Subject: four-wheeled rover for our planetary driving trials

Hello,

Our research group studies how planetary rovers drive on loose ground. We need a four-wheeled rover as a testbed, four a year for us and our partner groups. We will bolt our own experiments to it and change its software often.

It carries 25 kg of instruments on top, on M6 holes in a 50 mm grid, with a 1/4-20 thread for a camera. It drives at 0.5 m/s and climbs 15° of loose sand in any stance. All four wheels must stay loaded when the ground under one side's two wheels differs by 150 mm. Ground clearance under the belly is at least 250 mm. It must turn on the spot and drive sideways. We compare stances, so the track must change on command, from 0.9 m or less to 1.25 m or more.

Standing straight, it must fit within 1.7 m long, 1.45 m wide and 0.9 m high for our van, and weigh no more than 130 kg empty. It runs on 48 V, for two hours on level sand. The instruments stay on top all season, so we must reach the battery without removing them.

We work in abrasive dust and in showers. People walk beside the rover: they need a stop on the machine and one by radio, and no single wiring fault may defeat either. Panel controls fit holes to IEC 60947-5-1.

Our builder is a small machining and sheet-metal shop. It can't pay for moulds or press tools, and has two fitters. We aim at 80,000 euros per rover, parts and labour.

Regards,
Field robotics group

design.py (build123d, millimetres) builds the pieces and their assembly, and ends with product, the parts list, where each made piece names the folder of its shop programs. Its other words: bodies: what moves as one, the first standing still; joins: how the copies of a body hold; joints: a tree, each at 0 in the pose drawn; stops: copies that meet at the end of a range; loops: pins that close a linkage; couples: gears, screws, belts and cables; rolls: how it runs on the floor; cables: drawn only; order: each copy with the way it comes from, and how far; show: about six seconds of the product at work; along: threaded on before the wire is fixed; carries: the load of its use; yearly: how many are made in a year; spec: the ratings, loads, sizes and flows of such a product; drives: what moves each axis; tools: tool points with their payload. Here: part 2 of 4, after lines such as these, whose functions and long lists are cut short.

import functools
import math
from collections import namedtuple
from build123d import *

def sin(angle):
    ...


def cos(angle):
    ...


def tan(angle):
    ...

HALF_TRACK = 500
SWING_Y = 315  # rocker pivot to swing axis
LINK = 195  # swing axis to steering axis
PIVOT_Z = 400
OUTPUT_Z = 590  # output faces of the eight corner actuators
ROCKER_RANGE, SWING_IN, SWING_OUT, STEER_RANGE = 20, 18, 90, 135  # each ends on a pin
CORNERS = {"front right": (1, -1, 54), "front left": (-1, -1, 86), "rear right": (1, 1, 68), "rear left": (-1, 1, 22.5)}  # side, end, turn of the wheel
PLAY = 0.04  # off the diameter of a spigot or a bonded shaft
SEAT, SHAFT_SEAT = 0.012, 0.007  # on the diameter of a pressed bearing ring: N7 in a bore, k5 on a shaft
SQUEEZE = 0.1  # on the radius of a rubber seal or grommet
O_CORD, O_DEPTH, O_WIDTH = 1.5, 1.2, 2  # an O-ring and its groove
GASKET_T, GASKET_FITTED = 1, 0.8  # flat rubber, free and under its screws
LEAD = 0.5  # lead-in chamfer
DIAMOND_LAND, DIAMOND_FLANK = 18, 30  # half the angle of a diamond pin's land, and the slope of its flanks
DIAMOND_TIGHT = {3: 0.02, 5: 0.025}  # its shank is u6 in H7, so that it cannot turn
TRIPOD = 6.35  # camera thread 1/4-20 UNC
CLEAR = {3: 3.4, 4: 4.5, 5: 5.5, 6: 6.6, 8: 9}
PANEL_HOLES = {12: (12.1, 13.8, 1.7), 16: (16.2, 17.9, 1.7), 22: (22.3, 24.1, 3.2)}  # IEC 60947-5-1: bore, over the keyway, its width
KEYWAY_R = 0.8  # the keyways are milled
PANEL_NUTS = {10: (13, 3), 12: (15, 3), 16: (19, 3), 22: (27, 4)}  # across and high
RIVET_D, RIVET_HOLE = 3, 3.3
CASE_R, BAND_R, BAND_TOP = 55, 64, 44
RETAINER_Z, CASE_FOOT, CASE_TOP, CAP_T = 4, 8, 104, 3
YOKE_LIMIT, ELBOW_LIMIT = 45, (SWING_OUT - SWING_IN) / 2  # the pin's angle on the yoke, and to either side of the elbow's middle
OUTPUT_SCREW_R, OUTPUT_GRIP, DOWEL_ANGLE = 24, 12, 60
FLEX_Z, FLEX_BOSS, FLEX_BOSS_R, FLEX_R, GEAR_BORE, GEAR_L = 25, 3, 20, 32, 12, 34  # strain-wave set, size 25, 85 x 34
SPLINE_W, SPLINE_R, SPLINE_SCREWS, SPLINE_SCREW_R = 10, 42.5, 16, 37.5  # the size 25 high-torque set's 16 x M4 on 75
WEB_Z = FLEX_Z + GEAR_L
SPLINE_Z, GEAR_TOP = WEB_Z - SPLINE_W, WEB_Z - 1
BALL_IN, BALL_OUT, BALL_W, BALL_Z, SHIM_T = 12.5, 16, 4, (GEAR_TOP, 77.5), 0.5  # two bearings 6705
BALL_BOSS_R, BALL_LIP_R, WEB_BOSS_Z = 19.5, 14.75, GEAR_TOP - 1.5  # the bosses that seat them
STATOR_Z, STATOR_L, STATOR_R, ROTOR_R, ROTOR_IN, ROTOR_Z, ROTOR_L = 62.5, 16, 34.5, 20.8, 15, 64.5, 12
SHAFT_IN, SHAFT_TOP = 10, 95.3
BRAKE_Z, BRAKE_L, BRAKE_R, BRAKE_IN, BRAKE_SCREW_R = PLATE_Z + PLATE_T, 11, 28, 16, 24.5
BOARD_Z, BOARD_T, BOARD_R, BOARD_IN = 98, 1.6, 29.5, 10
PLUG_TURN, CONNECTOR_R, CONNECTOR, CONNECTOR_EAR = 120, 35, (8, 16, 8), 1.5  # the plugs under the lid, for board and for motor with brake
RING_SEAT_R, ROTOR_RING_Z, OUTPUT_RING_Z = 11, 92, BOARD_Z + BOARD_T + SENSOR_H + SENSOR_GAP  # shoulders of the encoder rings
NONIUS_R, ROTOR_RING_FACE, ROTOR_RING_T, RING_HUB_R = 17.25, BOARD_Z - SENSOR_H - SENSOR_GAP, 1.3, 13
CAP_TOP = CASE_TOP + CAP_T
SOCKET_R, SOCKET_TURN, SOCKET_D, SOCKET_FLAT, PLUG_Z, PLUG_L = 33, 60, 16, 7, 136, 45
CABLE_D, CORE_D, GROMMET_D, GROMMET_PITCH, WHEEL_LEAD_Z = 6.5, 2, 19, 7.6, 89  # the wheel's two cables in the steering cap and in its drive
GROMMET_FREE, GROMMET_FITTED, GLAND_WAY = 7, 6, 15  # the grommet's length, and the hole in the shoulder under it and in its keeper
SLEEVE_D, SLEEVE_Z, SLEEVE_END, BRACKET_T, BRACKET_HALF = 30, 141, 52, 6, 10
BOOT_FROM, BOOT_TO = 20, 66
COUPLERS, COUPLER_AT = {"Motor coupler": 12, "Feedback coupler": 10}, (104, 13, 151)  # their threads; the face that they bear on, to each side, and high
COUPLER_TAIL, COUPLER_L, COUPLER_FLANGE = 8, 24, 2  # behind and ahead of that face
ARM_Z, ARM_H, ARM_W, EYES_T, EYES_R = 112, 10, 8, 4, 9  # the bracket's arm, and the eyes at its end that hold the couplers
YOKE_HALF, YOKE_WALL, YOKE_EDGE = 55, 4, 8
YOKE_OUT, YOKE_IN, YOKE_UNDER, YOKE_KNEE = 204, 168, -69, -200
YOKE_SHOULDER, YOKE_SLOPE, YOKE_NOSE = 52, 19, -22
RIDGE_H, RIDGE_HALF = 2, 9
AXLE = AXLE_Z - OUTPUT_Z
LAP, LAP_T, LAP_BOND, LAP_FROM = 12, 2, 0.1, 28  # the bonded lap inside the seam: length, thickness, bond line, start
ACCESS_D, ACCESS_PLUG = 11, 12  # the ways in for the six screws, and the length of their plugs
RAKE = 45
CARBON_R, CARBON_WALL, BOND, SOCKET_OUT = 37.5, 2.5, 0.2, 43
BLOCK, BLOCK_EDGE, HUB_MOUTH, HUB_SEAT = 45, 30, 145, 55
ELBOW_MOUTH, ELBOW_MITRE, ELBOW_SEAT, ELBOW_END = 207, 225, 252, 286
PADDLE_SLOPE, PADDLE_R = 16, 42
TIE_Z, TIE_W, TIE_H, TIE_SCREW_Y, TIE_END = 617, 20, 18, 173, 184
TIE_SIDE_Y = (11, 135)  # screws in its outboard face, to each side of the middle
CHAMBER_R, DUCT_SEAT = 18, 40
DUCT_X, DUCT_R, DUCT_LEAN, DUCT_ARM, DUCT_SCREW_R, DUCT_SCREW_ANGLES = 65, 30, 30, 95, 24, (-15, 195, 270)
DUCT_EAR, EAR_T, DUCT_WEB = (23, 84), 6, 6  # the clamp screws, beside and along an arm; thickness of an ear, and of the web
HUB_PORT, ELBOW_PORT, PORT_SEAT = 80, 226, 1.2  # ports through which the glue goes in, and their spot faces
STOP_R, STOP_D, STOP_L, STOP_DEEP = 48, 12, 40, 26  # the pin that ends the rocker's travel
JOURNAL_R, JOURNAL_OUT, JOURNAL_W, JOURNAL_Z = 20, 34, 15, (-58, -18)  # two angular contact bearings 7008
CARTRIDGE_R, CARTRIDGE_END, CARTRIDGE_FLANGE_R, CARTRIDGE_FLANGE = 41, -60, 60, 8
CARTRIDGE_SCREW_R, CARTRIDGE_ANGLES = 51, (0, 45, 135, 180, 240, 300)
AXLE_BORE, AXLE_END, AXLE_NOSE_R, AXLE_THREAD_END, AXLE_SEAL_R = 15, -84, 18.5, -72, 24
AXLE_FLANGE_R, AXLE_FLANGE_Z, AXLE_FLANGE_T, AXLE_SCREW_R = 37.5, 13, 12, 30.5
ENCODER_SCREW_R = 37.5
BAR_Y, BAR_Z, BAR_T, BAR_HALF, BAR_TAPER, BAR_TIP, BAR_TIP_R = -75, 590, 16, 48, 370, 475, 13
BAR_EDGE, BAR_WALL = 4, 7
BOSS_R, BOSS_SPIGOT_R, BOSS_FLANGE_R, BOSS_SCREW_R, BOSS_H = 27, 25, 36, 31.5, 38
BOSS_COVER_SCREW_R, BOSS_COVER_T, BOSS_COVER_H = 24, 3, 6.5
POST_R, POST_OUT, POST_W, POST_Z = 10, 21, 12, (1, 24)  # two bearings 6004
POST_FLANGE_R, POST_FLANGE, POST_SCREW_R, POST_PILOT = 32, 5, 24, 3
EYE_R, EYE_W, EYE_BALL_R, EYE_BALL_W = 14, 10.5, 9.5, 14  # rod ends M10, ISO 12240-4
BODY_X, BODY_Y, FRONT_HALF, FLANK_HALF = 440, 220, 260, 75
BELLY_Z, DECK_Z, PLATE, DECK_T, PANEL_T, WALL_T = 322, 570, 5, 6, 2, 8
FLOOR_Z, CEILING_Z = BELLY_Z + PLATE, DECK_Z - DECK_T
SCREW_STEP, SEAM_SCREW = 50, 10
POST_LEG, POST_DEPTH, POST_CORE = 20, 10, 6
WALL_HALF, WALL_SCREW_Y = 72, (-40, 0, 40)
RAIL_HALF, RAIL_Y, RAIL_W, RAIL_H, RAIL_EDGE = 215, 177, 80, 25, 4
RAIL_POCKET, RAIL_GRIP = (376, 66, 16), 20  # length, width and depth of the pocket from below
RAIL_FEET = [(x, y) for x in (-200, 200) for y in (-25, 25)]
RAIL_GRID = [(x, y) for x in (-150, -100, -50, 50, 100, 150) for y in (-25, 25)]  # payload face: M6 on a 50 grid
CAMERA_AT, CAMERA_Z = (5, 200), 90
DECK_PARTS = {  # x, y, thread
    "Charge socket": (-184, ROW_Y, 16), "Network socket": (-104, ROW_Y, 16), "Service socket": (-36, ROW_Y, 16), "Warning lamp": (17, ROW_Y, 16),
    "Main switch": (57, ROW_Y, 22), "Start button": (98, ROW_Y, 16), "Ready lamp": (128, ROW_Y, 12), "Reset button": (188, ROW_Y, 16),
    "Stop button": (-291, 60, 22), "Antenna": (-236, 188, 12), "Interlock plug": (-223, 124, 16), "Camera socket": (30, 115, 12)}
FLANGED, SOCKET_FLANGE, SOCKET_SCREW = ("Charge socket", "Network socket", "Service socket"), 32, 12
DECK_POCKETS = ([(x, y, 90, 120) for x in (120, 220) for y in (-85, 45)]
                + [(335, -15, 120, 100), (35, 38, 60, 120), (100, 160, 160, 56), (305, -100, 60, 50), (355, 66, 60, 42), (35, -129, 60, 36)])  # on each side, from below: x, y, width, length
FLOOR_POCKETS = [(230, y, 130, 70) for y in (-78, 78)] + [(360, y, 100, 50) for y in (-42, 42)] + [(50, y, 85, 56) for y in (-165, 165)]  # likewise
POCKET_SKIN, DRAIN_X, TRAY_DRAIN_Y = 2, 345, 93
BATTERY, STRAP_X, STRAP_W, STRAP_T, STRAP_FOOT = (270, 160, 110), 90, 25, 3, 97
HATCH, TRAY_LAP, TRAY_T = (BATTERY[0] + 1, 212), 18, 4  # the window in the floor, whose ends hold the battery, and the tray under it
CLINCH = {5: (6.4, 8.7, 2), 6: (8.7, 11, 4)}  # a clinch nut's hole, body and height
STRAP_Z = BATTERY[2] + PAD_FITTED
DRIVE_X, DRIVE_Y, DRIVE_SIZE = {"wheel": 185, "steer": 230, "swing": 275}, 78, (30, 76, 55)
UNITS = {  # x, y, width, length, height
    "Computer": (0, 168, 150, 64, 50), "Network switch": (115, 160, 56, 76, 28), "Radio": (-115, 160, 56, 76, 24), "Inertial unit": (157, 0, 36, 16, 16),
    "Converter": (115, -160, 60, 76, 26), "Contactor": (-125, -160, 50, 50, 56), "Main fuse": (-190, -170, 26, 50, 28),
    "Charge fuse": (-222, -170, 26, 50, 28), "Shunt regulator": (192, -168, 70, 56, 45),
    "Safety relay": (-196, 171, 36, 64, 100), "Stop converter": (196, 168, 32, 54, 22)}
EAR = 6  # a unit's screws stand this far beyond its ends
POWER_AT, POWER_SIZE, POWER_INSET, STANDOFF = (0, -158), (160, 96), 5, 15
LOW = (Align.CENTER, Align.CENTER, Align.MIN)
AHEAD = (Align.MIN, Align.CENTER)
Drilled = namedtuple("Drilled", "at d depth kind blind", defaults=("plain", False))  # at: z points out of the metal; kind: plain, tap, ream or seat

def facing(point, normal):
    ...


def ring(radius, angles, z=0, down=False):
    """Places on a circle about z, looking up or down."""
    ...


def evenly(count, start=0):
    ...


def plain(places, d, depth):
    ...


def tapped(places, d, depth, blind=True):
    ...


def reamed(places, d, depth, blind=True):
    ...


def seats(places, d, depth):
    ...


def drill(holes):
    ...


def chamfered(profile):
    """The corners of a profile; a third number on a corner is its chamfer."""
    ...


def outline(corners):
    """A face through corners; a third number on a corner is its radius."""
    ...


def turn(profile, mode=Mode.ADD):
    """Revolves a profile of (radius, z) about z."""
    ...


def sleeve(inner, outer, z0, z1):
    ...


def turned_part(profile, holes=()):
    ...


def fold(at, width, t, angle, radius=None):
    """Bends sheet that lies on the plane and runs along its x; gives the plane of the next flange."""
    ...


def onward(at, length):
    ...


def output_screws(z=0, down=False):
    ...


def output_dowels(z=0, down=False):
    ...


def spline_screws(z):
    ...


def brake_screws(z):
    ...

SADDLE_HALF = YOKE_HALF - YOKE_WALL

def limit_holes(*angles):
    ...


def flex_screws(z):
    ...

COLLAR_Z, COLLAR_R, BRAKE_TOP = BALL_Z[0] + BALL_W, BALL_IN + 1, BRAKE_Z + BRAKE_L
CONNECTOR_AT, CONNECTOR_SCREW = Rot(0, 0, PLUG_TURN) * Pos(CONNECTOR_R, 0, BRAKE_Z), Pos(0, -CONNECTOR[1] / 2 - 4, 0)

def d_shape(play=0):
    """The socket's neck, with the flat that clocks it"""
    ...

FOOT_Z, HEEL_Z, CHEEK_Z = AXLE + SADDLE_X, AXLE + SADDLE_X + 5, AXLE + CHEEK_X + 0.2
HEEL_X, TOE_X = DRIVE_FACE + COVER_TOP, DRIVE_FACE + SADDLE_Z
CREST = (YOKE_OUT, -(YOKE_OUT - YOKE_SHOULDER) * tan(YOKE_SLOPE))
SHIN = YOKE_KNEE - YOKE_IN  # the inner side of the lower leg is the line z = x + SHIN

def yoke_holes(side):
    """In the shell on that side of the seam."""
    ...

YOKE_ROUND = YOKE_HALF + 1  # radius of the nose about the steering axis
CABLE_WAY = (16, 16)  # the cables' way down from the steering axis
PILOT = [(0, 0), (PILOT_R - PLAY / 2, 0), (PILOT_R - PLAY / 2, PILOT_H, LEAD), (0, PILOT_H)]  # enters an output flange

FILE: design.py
def yoke_side():
    back = [(-YOKE_ROUND - 10, 0), (YOKE_SHOULDER, 0, 30), (*CREST, 45), (YOKE_OUT, YOKE_KNEE, 45), (HEEL_X, HEEL_Z, 12)]
    belly = [(TOE_X, TOE_X + SHIN, 12), (YOKE_IN, YOKE_KNEE, 30), (YOKE_IN, YOKE_UNDER, 25), (0, YOKE_UNDER, 70), (-YOKE_ROUND - 10, YOKE_NOSE)]
    return Plane.XZ * outline([*back, (HEEL_X, AXLE), (TOE_X, AXLE), *belly])


def yoke_ridge():
    return Plane.XZ * outline([(BAND_R + 4, (YOKE_SHOULDER - BAND_R - 4) * tan(YOKE_SLOPE) - 0.5), (YOKE_OUT + RIDGE_H, CREST[1] + RIDGE_H * tan(45 - YOKE_SLOPE / 2) + 1, 47),
                               (YOKE_OUT + RIDGE_H, YOKE_KNEE - 1, 47), (HEEL_X + 7, HEEL_Z + 10), (YOKE_IN + 10, YOKE_KNEE), (YOKE_IN + 10, YOKE_UNDER + 10)])


def yoke_hollows():
    """Outline and depth of the hollow, of the open foot where only the cheek goes on down, and of the room in the nose"""
    w, lean = YOKE_WALL, (YOKE_OUT - HEEL_X) / (YOKE_KNEE - HEEL_Z)
    outer = [(-8, -OUTPUT_GRIP, 7), (YOKE_SHOULDER + 22, -OUTPUT_GRIP, 7), (YOKE_OUT - w, CREST[1] - w * tan(45 - YOKE_SLOPE / 2), 45 - w),
             (YOKE_OUT - w, YOKE_KNEE + 1.5, 45 - w), (HEEL_X - 5.5 - 15 * lean, HEEL_Z - 15)]
    inner = [(FOOT_Z - 10 - SHIN + w / sin(45), FOOT_Z - 10), (YOKE_IN + w, YOKE_KNEE - w * tan(22.5), 30 + w), (YOKE_IN + w, YOKE_UNDER + w, 25 + w),
             (14, YOKE_UNDER + w, 20), (-8, YOKE_UNDER + 14, 7)]
    foot = [(0, FOOT_Z), (YOKE_OUT, FOOT_Z), (YOKE_OUT, AXLE), (0, AXLE)]
    nose = [(-34, -OUTPUT_GRIP, 7), (20, -OUTPUT_GRIP), (20, YOKE_UNDER + 16), (-12, YOKE_UNDER + 16, 7), (-34, YOKE_UNDER + 31, 7)]
    return [(Plane.XZ * outline(corners), depth) for corners, depth in ((outer + inner, SADDLE_HALF), (foot, SADDLE_HALF), (nose, 32))]


def yoke_lap(side):
    """Seen across the seam: the left shell's tongue (1), or the right shell's rebate for it (-1). Both follow the wall of the hollow"""
    hollow = Plane.XZ.to_local_coords(yoke_hollows()[0][0])
    with BuildSketch(mode=Mode.PRIVATE) as lap:
        add(hollow)
        offset(amount=LAP_T - side * LAP_BOND / 2)
        if side > 0:
            add(hollow, mode=Mode.SUBTRACT)
        with Locations((LAP_FROM + 8 * (side > 0), 0)):
            Rectangle(YOKE_OUT, -2 * (FOOT_Z + 10 if side > 0 else AXLE), align=AHEAD, mode=Mode.INTERSECT)
        if side < 0:
            fillet(lap.vertices().group_by(Axis.X)[0], 7)
    return [Plane.XZ * face for face in lap.sketch.faces()]


@functools.cache
def yoke_shell():
    """Half of the hollow C between steering output and wheel drive; the seam is at y = 0."""
    with BuildPart() as shell:
        extrude(yoke_side(), -YOKE_HALF)
        fillet(shell.edges().group_by(Axis.Y)[-1], YOKE_EDGE)
        extrude(yoke_ridge(), -RIDGE_HALF)
        with BuildSketch():
            Circle(YOKE_ROUND)
            Rectangle(2 * YOKE_OUT, 2 * YOKE_ROUND, align=AHEAD)
        extrude(amount=CHEEK_Z, mode=Mode.INTERSECT)
        revolve(Plane.XZ * outline(chamfered(PILOT)), Axis.Z, 180)
        for hollow, depth in yoke_hollows():
            extrude(hollow, -depth, mode=Mode.SUBTRACT)
        Box(*CABLE_WAY, 4 * OUTPUT_GRIP, mode=Mode.SUBTRACT)
    return shell.part


def make_yoke_left():
    half, tongue = yoke_shell(), yoke_lap(1)
    with BuildPart() as shell:
        add(half)
        extrude(tongue, LAP, (0, -1, 0))
        drill(yoke_holes(1))
    return shell.part


def make_yoke_right():
    half, rebate = yoke_shell(), yoke_lap(-1)
    with BuildPart() as shell:
        add(half)
        mirror(about=Plane.XZ, mode=Mode.REPLACE)
        extrude(rebate, LAP + 2 * LAP_BOND, (0, -1, 0), mode=Mode.SUBTRACT)
        drill(yoke_holes(-1))
    return shell.part


# ================================================================ rocker
def on_tube(s):
    """In the elbow, whose origin is the middle of the swing output's face: the plane across its tube at s."""
    return Plane((s * cos(RAKE) - SWING_Y, 0, s * sin(RAKE) + PIVOT_Z - OUTPUT_Z), (0, 1, 0), (cos(RAKE), 0, sin(RAKE)))


TIE_SEAT = TIE_Z - TIE_H / 2 - OUTPUT_Z


def elbow_ports():
    return [facing(on_tube(ELBOW_PORT).origin + Vector(0, s * SOCKET_OUT, 0), (0, s, 0)) for s in (1, -1)]


def elbow_holes():
    return (plain(output_screws(), CLEAR[6], OUTPUT_GRIP) + seats(output_screws(-40, True), 11, 40 - OUTPUT_GRIP) + reamed(output_dowels(), 5, 6)
            + tapped([Pos(TIE_SCREW_Y - SWING_Y, 0, TIE_SEAT)], 6, 9) + tapped(elbow_ports(), 3, SOCKET_OUT - CARBON_R, False)
            + limit_holes(180 + ELBOW_LIMIT, 180 - ELBOW_LIMIT))  # the pin takes the one that suits the corner


KEEL_R = SOCKET_OUT + 8  # the middle line's bend from tube to paddle
KEEL_BACK = KEEL_R * tan((RAKE - PADDLE_SLOPE) / 2)
ELBOW_POCKET = (-77, -8, 50, 42)  # middle, floor, length and width of the lightening pocket from below
SCOOP_REACH, SCOOP_Z, SCOOP_R = 220, -44, 55  # the room under the paddle in which the yoke's crest steers at the outward stop: radius, corner and its rounding
SCOOP_AXES = [(LINK * cos(SWING_OUT), s * LINK * sin(SWING_OUT), 0) for s in (1, -1)]  # one on each side, so that the elbow suits every corner


def elbow_web():
    """The flat flank between the tube's axis, the paddle's middle line and the output face."""
    start, mitre, end = (on_tube(s).origin for s in (ELBOW_MITRE - KEEL_BACK, ELBOW_MITRE, ELBOW_END))
    with BuildSketch(Plane.XZ) as web:
        with BuildLine():
            bend = JernArc((start.X, start.Z), (cos(RAKE), sin(RAKE)), KEEL_R, PADDLE_SLOPE - RAKE)
            Polyline(bend @ 1, (mitre.X - mitre.Z / tan(PADDLE_SLOPE), 0), (end.X + end.Z * tan(RAKE), 0), (end.X, end.Z), bend @ 0)
        make_face()
        fillet(web.vertices().sort_by(Axis.X)[-2], 8)
    return web.sketch


def elbow_scoop():
    """Half a section through the yoke's room, from the steering axis; its roof slopes like the yoke's back"""
    roof = SCOOP_Z + (SCOOP_REACH - YOKE_SHOULDER) * tan(YOKE_SLOPE)
    return outline([(YOKE_SHOULDER, roof), (SCOOP_REACH, SCOOP_Z, SCOOP_R), (SCOOP_REACH, YOKE_KNEE), (YOKE_SHOULDER, YOKE_KNEE)])


def make_elbow():
    """A socket for the tube, flowing into a paddle under the swing actuator."""
    start, way = on_tube(ELBOW_MITRE - KEEL_BACK), Vector(cos(PADDLE_SLOPE), 0, sin(PADDLE_SLOPE))
    keel = Plane(on_tube(ELBOW_MITRE).origin + way * KEEL_BACK, (0, 1, 0), way)
    upper = Face(Wire([Edge.make_circle(SOCKET_OUT, start_angle=0, end_angle=180), Edge.make_line((-SOCKET_OUT, 0), (SOCKET_OUT, 0))]))
    lower, web = Rot(0, 0, 180) * upper, elbow_web()
    with BuildPart() as elbow:
        extrude(keel * lower, 240, way)
        split(bisect_by=Plane.XY, keep=Keep.BOTTOM)
        with BuildSketch():
            Rectangle(2 * SWING_Y, 4 * SOCKET_OUT, align=AHEAD)
            Circle(PADDLE_R, mode=Mode.SUBTRACT)
        extrude(amount=-2 * SOCKET_OUT, mode=Mode.SUBTRACT)
        revolve(start * lower, Axis(start.origin - start.y_dir * KEEL_R, (0, 1, 0)), RAKE - PADDLE_SLOPE)
        extrude(on_tube(ELBOW_MOUTH) * lower, ELBOW_MITRE - KEEL_BACK - ELBOW_MOUTH, start.z_dir)
        extrude(web, SOCKET_OUT, both=True)
        extrude(on_tube(ELBOW_MOUTH) * upper, ELBOW_END - ELBOW_MOUTH, start.z_dir)
        turn(PILOT)
        add(on_tube(ELBOW_MOUTH) * tube_socket(ELBOW_SEAT - ELBOW_MOUTH), mode=Mode.SUBTRACT)
        with Locations((TIE_SCREW_Y - SWING_Y, 0, TIE_SEAT)):
            Box(2 * SOCKET_OUT, TIE_W + 0.2, SOCKET_OUT, align=LOW, mode=Mode.SUBTRACT)
        x, floor, length, width = ELBOW_POCKET
        with BuildSketch(Plane.XY.offset(floor)):
            with Locations((x, 0)):
                RectangleRounded(length, width, 10.5)
        extrude(amount=-2 * SOCKET_OUT, mode=Mode.SUBTRACT)
        for spot in SCOOP_AXES:
            revolve(Pos(spot) * (Plane.XZ * elbow_scoop()), Axis(spot, (0, 0, 1)), mode=Mode.SUBTRACT)
        drill(elbow_holes())
    return elbow.part


def socket_profile(depth):
    """The room for a tube 75 across and its bond line, from the mouth along +z."""
    r = CARBON_R + BOND
    return [(0, 0), (r + 1, 0), (r, 1), (r, depth), (0, depth)]


def tube_socket(depth):
    return Solid.revolve(Plane.XZ * outline(socket_profile(depth)), 360, Axis.Z)


def hub_arm(end, s=0):
    """In the rocker hub, whose z points outboard and y up: the plane across one tube at s."""
    way = Vector(end * cos(RAKE), sin(RAKE), 0)
    return Plane(way * s, (0, 0, 1), way)


HUB_FACE = HALF_TRACK - BLOCK - BODY_X  # gap between the body's side and the hub
HUB_RECESS = AXLE_FLANGE_Z + AXLE_FLANGE_T - HUB_FACE

HUB_BORE = [(0, -BLOCK), (AXLE_FLANGE_R + 0.5, -BLOCK), (AXLE_FLANGE_R + 0.5, HUB_RECESS - BLOCK), (CHAMBER_R, HUB_RECESS - BLOCK, LEAD), (CHAMBER_R, DUCT_SEAT),
            (DUCT_R + 0.5, DUCT_SEAT), (DUCT_R + 0.5, BLOCK), (0, BLOCK)]


def axle_screws(z):
    return ring(AXLE_SCREW_R, evenly(6), z, True)


def duct_screws(z):
    return ring(DUCT_SCREW_R, DUCT_SCREW_ANGLES, z)


def hub_ports(sunk=0):
    """Outboard and underneath on each socket."""
    ways = [(end, way) for end in (1, -1) for way in (Vector(0, 0, 1), Vector(end * sin(RAKE), -cos(RAKE), 0))]
    return [facing(hub_arm(end, HUB_PORT).origin + way * (SOCKET_OUT - sunk), way) for end, way in ways]


def rocker_hub_holes():
    return tapped(axle_screws(HUB_RECESS - BLOCK), 6, 16.5) + reamed(ring(STOP_R, [90], -BLOCK, True), STOP_D, STOP_DEEP + 0.5) + tapped(duct_screws(DUCT_SEAT), 4, 11.5)


def hub_port_holes():
    return seats(hub_ports(), 14, PORT_SEAT) + tapped(hub_ports(PORT_SEAT), 4, SOCKET_OUT - CARBON_R - PORT_SEAT, False)


def make_rocker_hub():
    """Two sockets in a V on a round-bottomed block; the cables pass through its middle."""
    with BuildPart() as hub:
        with BuildSketch() as block:
            Rectangle(2 * BLOCK, 2 * BLOCK, rotation=RAKE)
            fillet(block.vertices().sort_by(Axis.Y)[0], BLOCK - 1)
        extrude(amount=BLOCK, both=True)
        fillet([e for e in hub.edges() if abs(e.center().Z) > BLOCK - 1 and e.center().Y < 0], BLOCK_EDGE)
        for end in (1, -1):
            with BuildSketch(hub_arm(end, BLOCK)):
                Circle(SOCKET_OUT)
            extrude(amount=HUB_MOUTH - BLOCK)
            add(hub_arm(end, HUB_MOUTH).reverse() * tube_socket(HUB_MOUTH - HUB_SEAT), mode=Mode.SUBTRACT)
        turn(HUB_BORE, Mode.SUBTRACT)
        drill(rocker_hub_holes() + hub_port_holes())
    return hub.part


BUNDLE = 3.4  # half the pitch of the four cables of a corner
DUCT_TOP, DUCT_GRIP = 2 * DUCT_X - BLOCK, 26
DUCT_RECESS, DUCT_PILLAR = 8, 11.5  # across: the recess for a screw's head, and the wall round it where it passes an arm's bore


def duct_arms():
    return [Plane((end * 2 * BUNDLE, 0, DUCT_X), (0, 0, 1), (end * sin(DUCT_LEAN), cos(DUCT_LEAN), 0)) for end in (1, -1)]


def duct_ears(z):
    return [Pos(arm.from_local_coords((z, s * DUCT_EAR[0], DUCT_EAR[1]))) for arm in duct_arms() for s in (1, -1)]


def make_cable_duct():
    """Parts the cables from the rocker's hollow shaft between its two sleeves; each mouth is slit, and two screws draw it onto its grommet."""
    arms, (beside, along) = duct_arms(), DUCT_EAR
    with BuildPart() as duct:
        revolve(Plane.XZ * outline([(0, DUCT_SEAT), (DUCT_R, DUCT_SEAT), (DUCT_R, DUCT_TOP, 18), (0, DUCT_TOP)]), Axis.Z)
        with BuildSketch(Plane.XY.offset(DUCT_X)):
            Polygon((0, 0), *[tuple(arm.offset(along - 12).origin)[:2] for arm in arms], align=None)
        extrude(amount=DUCT_WEB / 2, both=True)
        for arm in arms:
            with BuildSketch(arm):
                Circle(SLEEVE_D / 2 + 3)
            extrude(amount=DUCT_ARM)
            with BuildSketch(Plane(arm.offset(along).origin, arm.y_dir, (0, 0, 1))):
                SlotCenterToCenter(2 * beside, 12)
            extrude(amount=EAR_T, both=True)
        with BuildPart(mode=Mode.SUBTRACT):
            for arm in arms:
                with BuildSketch(arm):
                    Circle(SLEEVE_D / 2 + 0.5)
                extrude(amount=DUCT_ARM)
            with Locations(*duct_screws(DUCT_SEAT)):
                Cylinder(DUCT_PILLAR / 2, DUCT_TOP - DUCT_SEAT, align=LOW, mode=Mode.SUBTRACT)
        for arm in arms:
            with BuildSketch(arm.offset(DUCT_ARM)):
                Rectangle(1, 2 * beside + 12)
            extrude(amount=along - 6 - DUCT_ARM, mode=Mode.SUBTRACT)
        turn(sleeve(0, CHAMBER_R, DUCT_SEAT, DUCT_TOP - 5), Mode.SUBTRACT)
        with BuildSketch(Plane.XY.offset(DUCT_SEAT + DUCT_GRIP)):  # the recesses are open to the outside, so that they leave no feather edge in the dome
            with Locations(*[Rot(0, 0, a) for a in DUCT_SCREW_ANGLES]):
                SlotCenterPoint((DUCT_R, 0), (DUCT_SCREW_R, 0), DUCT_RECESS)
        extrude(amount=DUCT_TOP - DUCT_SEAT - DUCT_GRIP, mode=Mode.SUBTRACT)
        drill(plain(duct_screws(DUCT_TOP), 4.6, DUCT_TOP - DUCT_SEAT) + plain(duct_ears(EAR_T), 4.6, 2 * EAR_T))
    return duct.part


def tie_side_screws():
    return [facing((TIE_W / 2, end * y, 0), (1, 0, 0)) for end in (1, -1) for y in TIE_SIDE_Y]


def tie_bar_holes():
    return (plain([Pos(0, end * TIE_SCREW_Y, TIE_H / 2) for end in (1, -1)], CLEAR[6], TIE_H) + tapped([facing((-TIE_W / 2, 0, 0), (-1, 0, 0))], 10, TIE_W, False)
            + tapped(tie_side_screws(), 4, 9.5))


def make_tie_bar():
    """Closes the rocker's V, and takes the differential's rod in its middle."""
    with BuildPart() as bar:
        with BuildSketch(Plane.XZ):
            RectangleRounded(TIE_W, TIE_H, 3)
        extrude(amount=TIE_END, both=True)
        drill(tie_bar_holes())
    return bar.part


THREAD_RELIEF, AXLE_SEAT = 3, AXLE_FLANGE_Z + AXLE_FLANGE_T
ROCKER_SHAFT = [(AXLE_BORE, AXLE_END, 1), (AXLE_NOSE_R - PLAY / 2, AXLE_END, LEAD), (AXLE_NOSE_R - PLAY / 2, AXLE_THREAD_END), (JOURNAL_R, AXLE_THREAD_END, 1),
                (JOURNAL_R, JOURNAL_Z[0] - 1), (JOURNAL_R - 1.2, JOURNAL_Z[0] - 1), (JOURNAL_R - 1.2, JOURNAL_Z[0] + THREAD_RELIEF - 1), (JOURNAL_R, JOURNAL_Z[0] + THREAD_RELIEF - 1),
                (JOURNAL_R, JOURNAL_Z[1] + JOURNAL_W), (AXLE_SEAL_R, JOURNAL_Z[1] + JOURNAL_W, LEAD), (AXLE_SEAL_R, AXLE_FLANGE_Z), (AXLE_FLANGE_R, AXLE_FLANGE_Z, LEAD),
                (AXLE_FLANGE_R, AXLE_SEAT, LEAD), (CHAMBER_R - PLAY / 2, AXLE_SEAT), (CHAMBER_R - PLAY / 2, AXLE_SEAT + 4, LEAD), (AXLE_BORE, AXLE_SEAT + 4, 1)]


def rocker_shaft_holes():
    return plain(axle_screws(AXLE_FLANGE_Z), CLEAR[6], AXLE_FLANGE_T) + seats(axle_screws(AXLE_FLANGE_Z), 11, 6.5)


def make_rocker_shaft():
    """Hollow, with a thread M40 x 1.5 for a self-locking nut KMK8"""
    return turned_part(ROCKER_SHAFT, rocker_shaft_holes())


CARTRIDGE_BORE = JOURNAL_OUT - SEAT / 2
CARTRIDGE = [(CARTRIDGE_BORE, CARTRIDGE_END, LEAD), (CARTRIDGE_R - PLAY / 2, CARTRIDGE_END, LEAD), (CARTRIDGE_R - PLAY / 2, 0), (CARTRIDGE_FLANGE_R, 0),
             (CARTRIDGE_FLANGE_R, CARTRIDGE_FLANGE, LEAD), (CARTRIDGE_BORE, CARTRIDGE_FLANGE, LEAD), (CARTRIDGE_BORE, JOURNAL_Z[1]), (JOURNAL_OUT - 3, JOURNAL_Z[1]),
             (JOURNAL_OUT - 3, JOURNAL_Z[0] + JOURNAL_W), (CARTRIDGE_BORE, JOURNAL_Z[0] + JOURNAL_W)]


def cartridge_screws(z):
    return ring(CARTRIDGE_SCREW_R, CARTRIDGE_ANGLES, z)


def encoder_screws(z):
    return ring(ENCODER_SCREW_R, evenly(3, 30), z, True)


def cartridge_holes():
    return plain(cartridge_screws(CARTRIDGE_FLANGE), CLEAR[6], CARTRIDGE_FLANGE) + tapped(encoder_screws(CARTRIDGE_END), 3, 8.5)


def make_pivot_cartridge():
    """Holds a rocker's two bearings; the slot in its flange ends the rocker's travel"""
    with BuildPart() as cartridge:
        turn(CARTRIDGE)
        with BuildSketch():
            SlotArc(Edge.make_circle(STOP_R, start_angle=90 - ROCKER_RANGE, end_angle=90 + ROCKER_RANGE), STOP_D + 0.4)
        extrude(amount=CARTRIDGE_FLANGE, mode=Mode.SUBTRACT)
        drill(cartridge_holes())
    return cartridge.part


# ================================================================ differential
def boss_screws(z):
    return ring(BOSS_SCREW_R, evenly(4, 45), z)


def bar_holes():
    return tapped(boss_screws(BAR_T), 4, 11) + tapped([Pos(s * BAR_TIP, 0, BAR_T) for s in (1, -1)], 10, BAR_T, False)


def make_differential_bar():
    """Lies across the deck, and keeps the body at the mean angle of the rockers."""
    inner = BAR_HALF - BAR_WALL
    with BuildPart() as bar:
        with BuildSketch() as plan:
            with BuildLine():
                for s in (1, -1):
                    nose = [(s * (BAR_TIP + BAR_TIP_R * cos(a)), BAR_TIP_R * sin(a)) for a in (72, 0, -72)]
                    ThreePointArc(*nose)
                    Polyline(nose[1 - s], (s * BAR_TAPER, s * BAR_HALF), (-s * BAR_TAPER, s * BAR_HALF), (-nose[1 - s][0], nose[1 - s][1]))
            make_face()
            fillet([v for v in plan.vertices() if abs(v.Y) > BAR_HALF - 1], 100)
        extrude(amount=BAR_T)
        fillet(bar.edges().group_by(Axis.Z)[-1], BAR_EDGE)
        with BuildSketch():  # pockets from below
            with Locations(*[(s * x, 0) for s in (1, -1) for x in (97, 205, 313)]):
                RectangleRounded(103, 2 * inner, 10.5)
        extrude(amount=BAR_T - 3, mode=Mode.SUBTRACT)
        turn([(0, 0), (BOSS_SPIGOT_R, 0), (BOSS_SPIGOT_R, BAR_T - LEAD), (BOSS_SPIGOT_R + LEAD, BAR_T), (0, BAR_T)], Mode.SUBTRACT)
        drill(bar_holes())
    return bar.part


BOSS_BORE = POST_OUT - SEAT / 2
PIVOT_BOSS = [(BOSS_BORE, 0, LEAD), (BOSS_SPIGOT_R - PLAY / 2, 0, LEAD), (BOSS_SPIGOT_R - PLAY / 2, BAR_T), (BOSS_FLANGE_R, BAR_T), (BOSS_FLANGE_R, BAR_T + 3, LEAD),
              (BOSS_R, BAR_T + 3), (BOSS_R, BOSS_H, LEAD), (BOSS_BORE, BOSS_H, LEAD), (BOSS_BORE, POST_Z[1]), (POST_OUT - 2.5, POST_Z[1]),
              (POST_OUT - 2.5, POST_Z[0] + POST_W), (BOSS_BORE, POST_Z[0] + POST_W)]


def boss_cover_screws(z):
    return ring(BOSS_COVER_SCREW_R, evenly(6, 15), z)


def pivot_boss_holes():
    return plain(boss_screws(BAR_T + 3), CLEAR[4], 3) + tapped(boss_cover_screws(BOSS_H), 3, 7)


def make_pivot_boss():
    return turned_part(PIVOT_BOSS, pivot_boss_holes())


BOSS_COVER = [(0, BOSS_H + BOSS_COVER_H - 1), (15, BOSS_H + BOSS_COVER_H - 1), (15, BOSS_H), (BOSS_R, BOSS_H), (BOSS_R, BOSS_H + BOSS_COVER_T),
              (POST_OUT - 1, BOSS_H + BOSS_COVER_T), (POST_OUT - 1, BOSS_H + BOSS_COVER_H, 2), (0, BOSS_H + BOSS_COVER_H)]


def pivot_cover_holes():
    return plain(boss_cover_screws(BOSS_H + BOSS_COVER_T), CLEAR[3], BOSS_COVER_T)


def make_pivot_cover():
    """Keeps sand and rain off the bearings of the differential bar."""
    return turned_part(BOSS_COVER, pivot_cover_holes())


POST_FOOT, POST_TOP = DECK_Z - BAR_Z, POST_Z[1] + POST_W
POST_END = POST_TOP - 0.5  # short of the washer, which so clamps the bearings

PIVOT_POST = [(0, POST_FOOT - POST_PILOT), (POST_R - PLAY / 2, POST_FOOT - POST_PILOT, LEAD), (POST_R - PLAY / 2, POST_FOOT), (POST_FLANGE_R, POST_FOOT), (POST_FLANGE_R, POST_FOOT + POST_FLANGE, LEAD),
              (POST_R + 3, POST_FOOT + POST_FLANGE), (POST_R + 3, POST_Z[0]), (POST_R, POST_Z[0]), (POST_R, POST_END, LEAD), (0, POST_END)]


def post_screws(z):
    return ring(POST_SCREW_R, evenly(4, 45), z)


def pivot_post_holes():
    return plain(post_screws(POST_FOOT + POST_FLANGE), CLEAR[5], POST_FLANGE) + tapped([Pos(0, 0, POST_END)], 8, 17)


def make_pivot_post():
    """Stands under the differential bar, in a blind seat of the deck"""
    return turned_part(PIVOT_POST, pivot_post_holes())


SPACERS = {"Tip spacer": (5.1, 7, TIE_Z - EYE_BALL_W / 2 - BAR_Z - BAR_T), "Lug spacer": (5.1, 7, HALF_TRACK - TIE_W / 2 - BAR_TIP - EYE_BALL_W / 2),
           "Pivot spacer": (POST_R + 0.1, POST_R + 3, POST_Z[1] - POST_Z[0] - POST_W)}  # inner and outer radius, length


def spacer(name):
    inner, outer, length = SPACERS[name]
    return sleeve(inner, outer, 0, length)


def make_tip_spacer():
    return turned_part(spacer("Tip spacer"))


def make_lug_spacer():
    return turned_part(spacer("Lug spacer"))


def make_pivot_spacer():
    return turned_part(spacer("Pivot spacer"))


# ================================================================ body
BEVEL_WAY = Vector(BODY_X - FRONT_HALF, BODY_Y - FLANK_HALF, 0).normalized()  # along the front right corner panel
BEVEL_OUT = Vector(BEVEL_WAY.Y, -BEVEL_WAY.X, 0)
SKIN = PANEL_T + GASKET_FITTED
BEVEL_ORIGIN = Vector(FRONT_HALF, -BODY_Y, 0) - BEVEL_OUT * SKIN
FRONT_CORNER = BEVEL_ORIGIN + BEVEL_WAY * ((SKIN - BODY_Y - BEVEL_ORIGIN.Y) / BEVEL_WAY.Y)  # corners of floor and deck
SIDE_CORNER = BEVEL_ORIGIN + BEVEL_WAY * ((BODY_X - WALL_T - BEVEL_ORIGIN.X) / BEVEL_WAY.X)
BEVEL_L = round((BODY_X - FRONT_CORNER.X) / BEVEL_WAY.X - 1)
MID_Z, EDGE_Z = (CEILING_Z + FLOOR_Z) / 2, (FLOOR_Z - PLATE / 2, CEILING_Z + PLATE / 2)
BODY_H = 2 * (DECK_Z - MID_Z)  # panels and side walls end flush with the deck, so that water runs off it
QUARTERS = [(1, 1), (-1, 1), (-1, -1), (1, -1)]
UPENDED = Pos(0, 0, MID_Z) * Rot(0, 180, 0) * Pos(0, 0, -MID_Z)
HALVES = [Location(), Rot(0, 0, 180)]
FRONT_FACE = Plane((0, SKIN - BODY_Y, 0), (1, 0, 0), (0, -1, 0)).location  # panels: x along the wall, y up, z outward from the frame
BEVEL_FACE = Plane(FRONT_CORNER + BEVEL_WAY * BEVEL_L / 2, BEVEL_WAY, BEVEL_OUT).location
SIDE_FACE = Plane((BODY_X - WALL_T, 0, 0), (0, 1, 0), (1, 0, 0)).location
PANELS = [("Front panel", half * FRONT_FACE) for half in HALVES] + [("Corner panel", half * flip * BEVEL_FACE) for half in HALVES for flip in (Location(), UPENDED)]
BEVEL_SEAM = (SIDE_CORNER - FRONT_CORNER).length - SEAM_SCREW - BEVEL_L / 2
SEAM_ROW = [MID_Z + k * SCREW_STEP for k in (-1.5, -0.5, 0.5, 1.5)]
PANEL_SCREWS = {
    "Front panel": [(k * SCREW_STEP - 225, z) for k in range(10) for z in EDGE_Z] + [(s * (FRONT_CORNER.X - SEAM_SCREW), z) for s in (1, -1) for z in SEAM_ROW],
    "Corner panel": [(k * 1.5 * SCREW_STEP - 5, z) for k in (-1, 0, 1) for z in EDGE_Z] + [(x, z) for x in (SEAM_SCREW - BEVEL_L / 2, BEVEL_SEAM) for z in SEAM_ROW]}
WALL_EDGE_SCREWS = [(y, z) for y in WALL_SCREW_Y for z in EDGE_Z]
WALL_POST_SCREWS = [(s * (-SIDE_CORNER.Y - 14), MID_Z + k * 100) for s in (1, -1) for k in (-1, 0, 1)]


def skin_screws():
    """Every screw that goes in through a panel or side wall: its place on the inner face, and its size."""
    screws = [(at * Pos(*spot), 3) for name, at in PANELS for spot in PANEL_SCREWS[name]]
    return screws + [(half * SIDE_FACE * Pos(*spot), d) for half in HALVES for spots, d in ((WALL_EDGE_SCREWS, 3), (WALL_POST_SCREWS, 4)) for spot in spots]


PANEL_L = {"Front panel": 2 * round(FRONT_CORNER.X), "Corner panel": BEVEL_L}


def panel(name, t, window=False):
    """window: only the frame that lies on floor, deck and posts is left."""
    left, right = min(x for x, _ in PANEL_SCREWS[name]) + SEAM_SCREW, max(x for x, _ in PANEL_SCREWS[name]) - SEAM_SCREW
    with BuildPart() as sheet:
        with BuildSketch():
            with Locations((0, MID_Z)):
                Rectangle(PANEL_L[name], BODY_H)
            with Locations(*PANEL_SCREWS[name]):
                Circle(CLEAR[3] / 2, mode=Mode.SUBTRACT)
            if window:
                with Locations((left, MID_Z)):
                    RectangleRounded(right - left, BODY_H - 4 * PLATE, 3, align=AHEAD, mode=Mode.SUBTRACT)
        extrude(amount=t)
    return sheet.part


def make_front_panel():
    return panel("Front panel", PANEL_T)


def make_corner_panel():
    return panel("Corner panel", PANEL_T)


def make_front_gasket():
    """As it is free; the panel squeezes it by a fifth"""
    return panel("Front panel", GASKET_T, window=True)


def make_corner_gasket():
    return panel("Corner panel", GASKET_T, window=True)


def side_wall_holes():
    outside = lambda spots: [Pos(*spot, WALL_T) for spot in spots]
    return (plain(outside(WALL_EDGE_SCREWS), CLEAR[3], WALL_T) + plain(outside(WALL_POST_SCREWS), CLEAR[4], WALL_T)
            + tapped([Pos(0, PIVOT_Z) * at for at in cartridge_screws(WALL_T)], 6, WALL_T, False))


def make_side_wall():
    """Carries a rocker's cartridge."""
    with BuildPart() as wall:
        with BuildSketch():
            with Locations((0, MID_Z)):
                Rectangle(2 * WALL_HALF, BODY_H)
        extrude(amount=WALL_T)
        with Locations((0, PIVOT_Z, 0)):
            Cylinder(CARTRIDGE_R, WALL_T, align=LOW, mode=Mode.SUBTRACT)
        with BuildSketch():  # lightening pocket inside
            with Locations((0, (PIVOT_Z + CARTRIDGE_FLANGE_R + CEILING_Z) / 2)):
                RectangleRounded(100, 86, 10.5)
        extrude(amount=WALL_T - 3, mode=Mode.SUBTRACT)
        drill(side_wall_holes())
    return wall.part


POSTS = {"Front post": (FRONT_CORNER, Vector(-1, 0, 0), BEVEL_WAY), "Side post": (SIDE_CORNER, -BEVEL_WAY, Vector(0, 1, 0))}  # corner, and the ways of its two faces


def post_section(name):
    corner, left, right = POSTS[name]
    leg = POST_LEG + 4 * (name == "Side post")
    inward, middle = (Vector(left.Y, -left.X, 0), Vector(-right.Y, right.X, 0)), (left + right).normalized()
    crook = corner + middle * (POST_DEPTH / middle.dot(inward[0]))
    points = [corner, corner + right * leg, corner + right * leg + inward[1] * POST_DEPTH, crook, corner + left * leg + inward[0] * POST_DEPTH, corner + left * leg]
    return [(p.X, p.Y) for p in points]


def post_core(name):
    corner, left, right = POSTS[name]
    return corner + (left + right).normalized() * POST_CORE


def post_holes(name):
    core = post_core(name)
    near = [(at, d) for at, d in skin_screws() if FLOOR_Z < at.position.Z < CEILING_Z and math.dist((core.X, core.Y), (at.position.X, at.position.Y)) < 2 * POST_LEG]
    return [h for at, d in near for h in tapped([at], d, 7.5)] + tapped([Pos(core.X, core.Y, CEILING_Z), facing((core.X, core.Y, FLOOR_Z), (0, 0, -1))], 5, 9.5)


def post(name):
    """An extruded angle in a corner of the body, between floor and deck"""
    with BuildPart() as strip:
        extrude(Plane.XY.offset(FLOOR_Z) * outline(post_section(name)), CEILING_Z - FLOOR_Z)
        drill(post_holes(name))
    return strip.part


def make_front_post():
    return post("Front post")


def make_side_post():
    return post("Side post")


def post_spots():
    return [(i * post_core(name).X, j * post_core(name).Y) for name in POSTS for i, j in QUARTERS]


def edge_holes(z):
    return tapped([at for at, d in skin_screws() if abs(at.position.Z - z) < 1], 3, 9.5)


def unit_screws(x, y, length):
    return [(x, y + s * (length / 2 + EAR)) for s in (1, -1)]


def drive_spots():
    return {(corner, axis): (i * x, j * DRIVE_Y) for corner, (i, j, _) in CORNERS.items() for axis, x in DRIVE_X.items()}


def standoff_spots():
    return [(i * (POWER_SIZE[0] / 2 - POWER_INSET), j * (POWER_SIZE[1] / 2 - POWER_INSET)) for i, j in QUARTERS]


def tray_screws():
    """By size: the M5 that squeeze the gasket, and the two long M6 on which the tray comes down."""
    x, y = ((size + TRAY_LAP) / 2 for size in HATCH)
    jacks = [(s * x, -s * y / 3) for s in (1, -1)]
    return {5: [(i * a, j * b) for i, j in QUARTERS for a, b in ((x, y), (x / 3, y), (x, y / 3)) if (i * a, j * b) not in jacks], 6: jacks}


def socket_screws(name):
    return [(DECK_PARTS[name][0] + i * SOCKET_SCREW, DECK_PARTS[name][1] + j * SOCKET_SCREW) for i, j in QUARTERS]


def floor_holes():
    on_floor = lambda spots: [Pos(*spot, FLOOR_Z) for spot in spots]
    spots = [spot for x, y, _, length, _ in UNITS.values() for spot in unit_screws(x, y, length)]
    spots += [spot for x, y in drive_spots().values() for spot in unit_screws(x, y, DRIVE_SIZE[1])]
    return (edge_holes(EDGE_Z[0]) + tapped(on_floor(spots), 4, PLATE, False) + tapped(on_floor([(s * DRAIN_X, 0) for s in (1, -1)]), 12, PLATE, False)
            + reamed([Pos(*POWER_AT, FLOOR_Z) * Pos(*spot) for spot in standoff_spots()], 4.2, PLATE, False)
            + [h for d, spots in tray_screws().items() for h in reamed(on_floor(spots), CLINCH[d][0], PLATE, False)])


def keyed(d, play=0):
    """The hole for a panel part of that thread, with its keyway toward +x; play comes off it for the part's key."""
    bore, over, width = PANEL_HOLES[d]
    with BuildSketch(mode=Mode.PRIVATE) as hole:
        Circle(d / 2 if play else bore / 2)
        RectangleRounded(over - bore / 2 - play, width - play, KEYWAY_R - play / 2, align=AHEAD)
    return hole.sketch.face()


def keyed_spots():
    return [spot for name, spot in DECK_PARTS.items() if name not in FLANGED]


POST_SEAT = Drilled(Pos(0, BAR_Y, DECK_Z), 2 * POST_R, POST_PILOT + 0.5, "seat", True)


def deck_holes():
    on_deck = lambda spots: [Pos(*spot, DECK_Z) for spot in spots]
    flanges = [h for name in FLANGED for h in plain(on_deck([DECK_PARTS[name][:2]]), DECK_PARTS[name][2] + 0.5, DECK_T) + tapped(on_deck(socket_screws(name)), 3, DECK_T, False)]
    return edge_holes(EDGE_Z[1]) + flanges + tapped([Pos(0, BAR_Y) * at for at in post_screws(DECK_Z)] + on_deck([(x, RAIL_Y + y) for x, y in RAIL_FEET]), 5, DECK_T, False)


def body_plate(z, t, holes, pockets, window=None):
    corners = [(i * c.X, -j * c.Y) for i, j in QUARTERS for c in (SIDE_CORNER, FRONT_CORNER)[::i * j]]
    with BuildPart() as plate:
        with BuildSketch(Plane.XY.offset(z)):
            Polygon(*corners, align=None)
            with Locations(*post_spots()):
                Circle(CLEAR[5] / 2, mode=Mode.SUBTRACT)
            if window:
                RectangleRounded(*window, 3, mode=Mode.SUBTRACT)
        extrude(amount=t)
        with BuildSketch(Plane.XY.offset(z)):
            for x, y, width, length in pockets:
                with Locations((x, y), (-x, y)):
                    RectangleRounded(width, length, 10.5)
        extrude(amount=t - POCKET_SKIN, mode=Mode.SUBTRACT)
        drill(holes)
    return plate.part


def make_floor():
    return body_plate(BELLY_Z, PLATE, floor_holes(), FLOOR_POCKETS, HATCH)


def make_deck():
    """Each part that passes through it sits on a gasket, and each screw is set with thread sealant."""
    plate, holes = body_plate(CEILING_Z, DECK_T, [*deck_holes(), POST_SEAT], DECK_POCKETS), [Pos(x, y, CEILING_Z) * keyed(d) for x, y, d in keyed_spots()]
    with BuildPart() as deck:
        add(plate)
        extrude(holes, DECK_T, (0, 0, 1), mode=Mode.SUBTRACT)
    return deck.part


def strap_screws(z):
    return [Pos(i * STRAP_X, j * STRAP_FOOT, z) for i, j in QUARTERS]


def tray_holes():
    return tapped(strap_screws(TRAY_T), 4, TRAY_T, False) + tapped([Pos(0, s * TRAY_DRAIN_Y, TRAY_T) for s in (1, -1)], 12, TRAY_T, False)


def tray(t, holes=(), window=False):
    with BuildPart() as plate:
        with BuildSketch():
            RectangleRounded(*[size + 2 * TRAY_LAP for size in HATCH], TRAY_LAP / 2)
            for d, spots in tray_screws().items():
                with Locations(*spots):
                    Circle(CLEAR[d] / 2, mode=Mode.SUBTRACT)
            if window:
                RectangleRounded(*[size + 1 for size in HATCH], 3, mode=Mode.SUBTRACT)
        extrude(amount=t)
        if holes:
            drill(holes)
    return plate.part


def make_battery_tray():
    """Shuts the floor's window, and drains the body's lowest place. With its M5 screws out it still hangs on the two jack screws, which let it down
    with the battery by 175, as far as their stop nuts; then a hand reaches the battery's plugs and straps"""
    return tray(TRAY_T, tray_holes())


def make_tray_gasket():
    """As it is free; the tray squeezes it by a fifth"""
    return tray(GASKET_T, window=True)


def rail_holes():
    top, wall = lambda spots: [Pos(*spot, RAIL_H) for spot in spots], RAIL_H - RAIL_POCKET[2]
    return (tapped(top(RAIL_GRID), 6, wall, False) + tapped(top([(CAMERA_AT[0], CAMERA_AT[1] - RAIL_Y)]), TRIPOD, wall, False)
            + plain(top(RAIL_FEET), CLEAR[5], RAIL_H) + seats(top(RAIL_FEET), 10, RAIL_H - RAIL_GRIP))


def make_payload_rail():
    length, width, depth = RAIL_POCKET
    with BuildPart() as rail:
        with BuildSketch():
            RectangleRounded(2 * RAIL_HALF, RAIL_W, RAIL_EDGE + 1)
        extrude(amount=RAIL_H)
        fillet(rail.edges().group_by(Axis.Z)[-1], RAIL_EDGE)
        with BuildSketch():
            RectangleRounded(length, width, 10.5)
        extrude(amount=depth, mode=Mode.SUBTRACT)
        drill(rail_holes())
    return rail.part


def make_battery_strap():
    """A hat of sheet that presses a foam pad on the battery"""
    t, half, height = STRAP_T, BATTERY[1] / 2 + 0.5, STRAP_Z
    with BuildPart() as strap:
        with BuildSketch(Plane.XY.offset(height)):
            Rectangle(STRAP_W, 2 * (half - t))
        extrude(amount=t)
        for s in (1, -1):
            leg = fold(Plane((0, s * (half - t), height), (0, s, 0), (0, 0, 1)), STRAP_W, t, -90)
            with BuildSketch(leg):
                Rectangle(height - 3 * t, STRAP_W, align=AHEAD)
            extrude(amount=t)
            foot = fold(onward(leg, height - 3 * t), STRAP_W, t, 90)
            hole = STRAP_FOOT - abs(foot.origin.Y)
            with BuildSketch(foot):
                Rectangle(hole + 8, STRAP_W, align=AHEAD)
                with Locations((hole, 0)):
                    Circle(CLEAR[4] / 2, mode=Mode.SUBTRACT)
            extrude(amount=t)
    return strap.part


def make_power_board():
    """Shares the 48 V among the corners and the shunt regulator through five fuses, and feeds the two converters through a sixth"""
    with BuildPart() as board:
        with BuildSketch():
            RectangleRounded(*POWER_SIZE, 3)
            with Locations(*standoff_spots()):
                Circle(1.6, mode=Mode.SUBTRACT)
        extrude(amount=BOARD_T)
    return board.part


# ================================================================ bought parts
CAP_HEADS = {3: (5.5, 3, 2.5), 4: (7, 4, 3), 5: (8.5, 5, 4), 6: (10, 6, 5), 10: (16, 10, 8)}  # across, high, key
BUTTON_HEADS = {3: (5.7, 1.65, 2), 4: (7.6, 2.2, 2.5), 5: (9.5, 2.75, 3), 6: (10.5, 3.3, 4), 8: (14, 4.4, 5)}


def make_screw(name):
    """By its name: Cap screw M3x10 (ISO 4762) or Button screw M3x8 (ISO 7380)."""
    d, length = map(int, name.rpartition("M")[2].split("x"))
    button = name.startswith("Button")
    head, height, key = (BUTTON_HEADS if button else CAP_HEADS)[d]
    crown = [(head / 2, 0.2 * height), (0.4 * head, 0.65 * height), (0.6 * key, height)] if button else [(head / 2, height, d / 10)]
    with BuildPart() as screw:
        turn([(0, -length), (d / 2, -length), (d / 2, 0), (head / 2, 0), *crown, (0, height)])
        with BuildSketch(Plane.XY.offset(height)):
            RegularPolygon(key / 2, 6, major_radius=False)
        extrude(amount=-0.55 * height, mode=Mode.SUBTRACT)
    return screw.part


def make_rivet(grip):
    r = RIVET_D / 2
    head = [(2.6, 0), (1.8, 1.3), (0, 1.8)]
    return turned_part([*[(x, -grip - z) for x, z in reversed(head)], (r, -grip), (r, 0), *head])


def make_dowel(d, length):
    """m6 in H7, drawn at its nominal size"""
    return turned_part([(0, 0), (d / 2, 0, d / 10), (d / 2, length, d / 10), (0, length)])


def make_diamond_pin(d, length):
    """Its lower half is pressed in. The upper half keeps only two lands, across x: it clocks a piece, and lets the distance along x scatter"""
    r, shank, half = (d - PLAY) / 2, (d + DIAMOND_TIGHT[d]) / 2, length / 2
    waist = r * (sin(DIAMOND_LAND) + cos(DIAMOND_LAND) * tan(DIAMOND_FLANK))
    tip = waist / tan(DIAMOND_FLANK)
    with BuildPart() as pin:
        turn([(0, half), (r, half), (r, length, d / 10), (0, length)])
        with BuildSketch(Plane.XY.offset(half)):
            Polygon((waist, 0), (0, tip), (-waist, 0), (0, -tip), align=None)
        extrude(amount=half, mode=Mode.INTERSECT)
        turn([(0, 0), (shank, 0, d / 10), (shank, half), (0, half)])
    return pin.part


def make_ring(inner, outer, z0, z1):
    return turned_part(sleeve(inner, outer, z0, z1))


def make_race(inner, outer, width, which):
    """One ring of a ball bearing."""
    split_at = inner + 0.32 * (outer - inner)
    shield = outer - 0.3 * (outer - inner)
    track = lambda r: [(r, width / 3), (r - min(1, width / 8), width / 2), (r, 2 * width / 3)]
    if which == "inner":
        return turned_part([(inner, 0), (split_at, 0), *track(split_at), (split_at, width), (inner, width)])
    return turned_part([(split_at + 0.05, 0.3), (shield, 0.3), (shield, 0), (outer, 0), (outer, width), (shield, width),
                        (shield, width - 0.3), (split_at + 0.05, width - 0.3), *track(split_at + 0.05)[::-1]])


def make_seal(inner, outer, z, width, dust_lip=False):
    """A radial shaft seal; its jacket presses in the bore, and its lip on the shaft."""
    front = [(inner + 0.6, z + 1), (inner - SQUEEZE, z)] if dust_lip else [(inner + 0.6, z)]
    return turned_part([*front, (outer + SQUEEZE, z), (outer + SQUEEZE, z + width), (outer - 1, z + width), (outer - 1, z + 1),
                        (inner + 1.6, z + 1), (inner + 1.2, z + width - 0.5), (inner - 2 * SQUEEZE, z + width - 1.2)])


def make_o_ring(bore):
    with BuildPart() as o_ring:
        Torus(bore - O_CORD / 2, O_CORD / 2)
    return o_ring.part


def make_flexspline():
    top = FLEX_Z + FLEX_BOSS
    cup = [(FLEX_BOSS_R, top - 0.5), (FLEX_R, top - 0.5), (FLEX_R, GEAR_TOP), (FLEX_R - 0.7, GEAR_TOP), (FLEX_R - 0.7, top)]
    return turned_part([(SHAFT_IN, FLEX_Z), (FLEX_BOSS_R, FLEX_Z), *cup, (SHAFT_IN, top)], plain(flex_screws(top), CLEAR[6], FLEX_BOSS))


def make_circular_spline():
    return turned_part(sleeve(FLEX_R + 0.05, SPLINE_R, SPLINE_Z, WEB_Z), plain(spline_screws(SPLINE_Z), CLEAR[4], SPLINE_W))


def make_wave_generator():
    web, hub = GEAR_TOP - 3, BALL_LIP_R - 0.75
    return turned_part([(GEAR_BORE, SPLINE_Z), (FLEX_R - 0.75, SPLINE_Z), (FLEX_R - 0.75, GEAR_TOP), (24, GEAR_TOP), (24, web), (hub, web), (hub, GEAR_TOP - 0.5),
                        (BALL_IN + 1, GEAR_TOP), (GEAR_BORE, GEAR_TOP)])


def make_stator():
    with BuildPart() as stator:
        turn(sleeve(ROTOR_R + 0.5, STATOR_R, STATOR_Z, STATOR_Z + STATOR_L))
        with BuildSketch(Plane.XY.offset(STATOR_Z)):
            with PolarLocations(ROTOR_R, 12, 15):
                Rectangle(10, 1.5, align=AHEAD)
        extrude(amount=STATOR_L, mode=Mode.SUBTRACT)
    return stator.part


def make_brake():
    return turned_part(sleeve(BRAKE_IN, BRAKE_R, BRAKE_Z, BRAKE_TOP), plain(brake_screws(BRAKE_TOP), CLEAR[3], BRAKE_L))


def make_rotor_ring():
    """Its two tracks look up at the board's lower sensor. A puller takes it off by its steel back, ahead of the brake"""
    back = ROTOR_RING_FACE - ROTOR_RING_T
    return turned_part([(RING_SEAT_R, ROTOR_RING_Z), (RING_HUB_R, ROTOR_RING_Z), (RING_HUB_R, back), (NONIUS_R, back), (NONIUS_R, ROTOR_RING_FACE),
                        (SHAFT_IN, ROTOR_RING_FACE), (SHAFT_IN, back), (RING_SEAT_R, back)])


def make_lead_connector():
    """A keyed plug in its socket, between the cable and the leads of motor and brake"""
    width, length, height = CONNECTOR
    with BuildPart() as connector:
        Box(width, length, height, align=LOW)
        with BuildSketch():
            with Locations(CONNECTOR_SCREW):
                Rectangle(width, 8)
                Circle(CLEAR[3] / 2, mode=Mode.SUBTRACT)
        extrude(amount=CONNECTOR_EAR)
    return connector.part


SOCKET_TAIL, SOCKET_H, COUPLING_R, NUT_R, SOCKET_NUT_T = 6, 12, 6, 9.5, 2.5  # from the face that a socket's gasket bears on


def make_actuator_socket():
    r, neck = SOCKET_D / 2, d_shape()
    with BuildPart() as socket:
        turn([(0, 0), (r + 2, 0), (r + 2, 3), (COUPLING_R, 3), (COUPLING_R, SOCKET_H, LEAD), (0, SOCKET_H)])
        extrude(neck, SOCKET_TAIL, (0, 0, -1))
    return socket.part


def make_socket_nut():
    with BuildPart() as nut:
        turn(sleeve(SOCKET_D / 2, SOCKET_D / 2 + 2, -CAP_T - SOCKET_NUT_T, -CAP_T))
        with PolarLocations(SOCKET_D / 2 + 2, 4, 45):
            Box(1.6, 2, 4 * CAP_T, mode=Mode.SUBTRACT)
    return nut.part


def coupling_nut():
    return [(0, SOCKET_H), (COUPLING_R, SOCKET_H), (COUPLING_R, 3), (NUT_R, 3)]


def make_angled_plug():
    height = PLUG_Z - CAP_TOP
    with BuildPart() as plug:
        turn([*coupling_nut(), (NUT_R, SOCKET_H + 4), (6.5, SOCKET_H + 4), (6.5, height), (0, height)])
        with BuildSketch(Plane.YZ.offset(-10)):
            with Locations((0, height)):
                RectangleRounded(18, 18, 5)
        extrude(amount=PLUG_L - 2)
        with Locations(Pos(PLUG_L - 12, 0, height) * Rot(0, 90, 0)):
            Cone(7.5, 5, 12, align=LOW)
    return plug.part


def make_end_cap(bore, z, length):
    """A rubber-jacketed cup that closes a bore"""
    r, wall = bore + 2 * SQUEEZE, 1.2
    return turned_part([(0, z), (r, z), (r, z + length), (r - wall, z + length), (r - wall, z + wall), (0, z + wall)])


def make_grommet():
    """As it is free, from the shoulder that it stands on. It is split, so that it goes round cables that have their plugs on"""
    holes = ring(GROMMET_PITCH / 2, evenly(2, 90), GROMMET_FREE)
    return turned_part([(0, 0), (GROMMET_D / 2 + SQUEEZE, 0, LEAD), (GROMMET_D / 2 + SQUEEZE, GROMMET_FITTED), (GROMMET_D / 2 - 0.5, GROMMET_FREE), (0, GROMMET_FREE)],
                       plain(holes, CABLE_D - 2 * SQUEEZE, GROMMET_FREE))


def make_blind_grommet():
    """Shuts the swing cap"""
    r = GROMMET_D / 2 + 2 * SQUEEZE
    return turned_part([(0, 1 - GROMMET_FITTED), (r, 1 - GROMMET_FITTED, LEAD), (r, 0), (r + 2, 0), (r + 2, 2, 1), (0, 2)])


def make_bore_gland():
    """A split rubber insert that seals the eight cables in a rocker's shaft"""
    holes = [Pos(i * k * BUNDLE, j * BUNDLE, AXLE_END + 12) for i, j in QUARTERS for k in (1, 3)]
    return turned_part(sleeve(0, AXLE_BORE + 6 * SQUEEZE, AXLE_END + 2, AXLE_END + 12), plain(holes, CABLE_D - 2 * SQUEEZE, 10))


def make_sleeve_boot():
    """Shrunk over the sleeve's end; its hot-melt lining fills the gaps between the four cables."""
    r, neck = SLEEVE_D / 2, BUNDLE * math.sqrt(2) + CABLE_D / 2
    inside = [(r, BOOT_FROM), (r, SLEEVE_END), (neck, BOOT_TO - 5), (neck, BOOT_TO)]
    return turned_part([*inside, *[(x + 1 + SQUEEZE, z) for x, z in reversed(inside)]])


def make_coupler(name):
    """A sealed bulkhead socket and its push-pull plug, at which a wheel's lead parts from the harness. The two differ in size, key and poles."""
    r, neck = COUPLERS[name] / 2, EYES_T + PANEL_NUTS[COUPLERS[name]][1] + 2
    flange = [(r - 1, -COUPLER_FLANGE), (r + 2, -COUPLER_FLANGE, 0.3), (r + 2, 0), (r, 0)]
    plug = [(r - 1, neck), (r - 1, neck + 1), (r - 0.2, neck + 1), (r - 0.2, COUPLER_L - 4), (r - 1, COUPLER_L - 4), (r - 1, COUPLER_L, LEAD)]
    return turned_part([(0, -COUPLER_TAIL), (r - 1, -COUPLER_TAIL, LEAD), *flange, (r, neck), *plug, (0, COUPLER_L)])


def make_access_plug():
    """Shuts a screw's way in under the yoke"""
    return turned_part([(0, -ACCESS_PLUG / 2), (ACCESS_D / 2 + 2 * SQUEEZE, -ACCESS_PLUG / 2, LEAD), (ACCESS_D / 2 + 2 * SQUEEZE, ACCESS_PLUG / 2, 1), (0, ACCESS_PLUG / 2)])
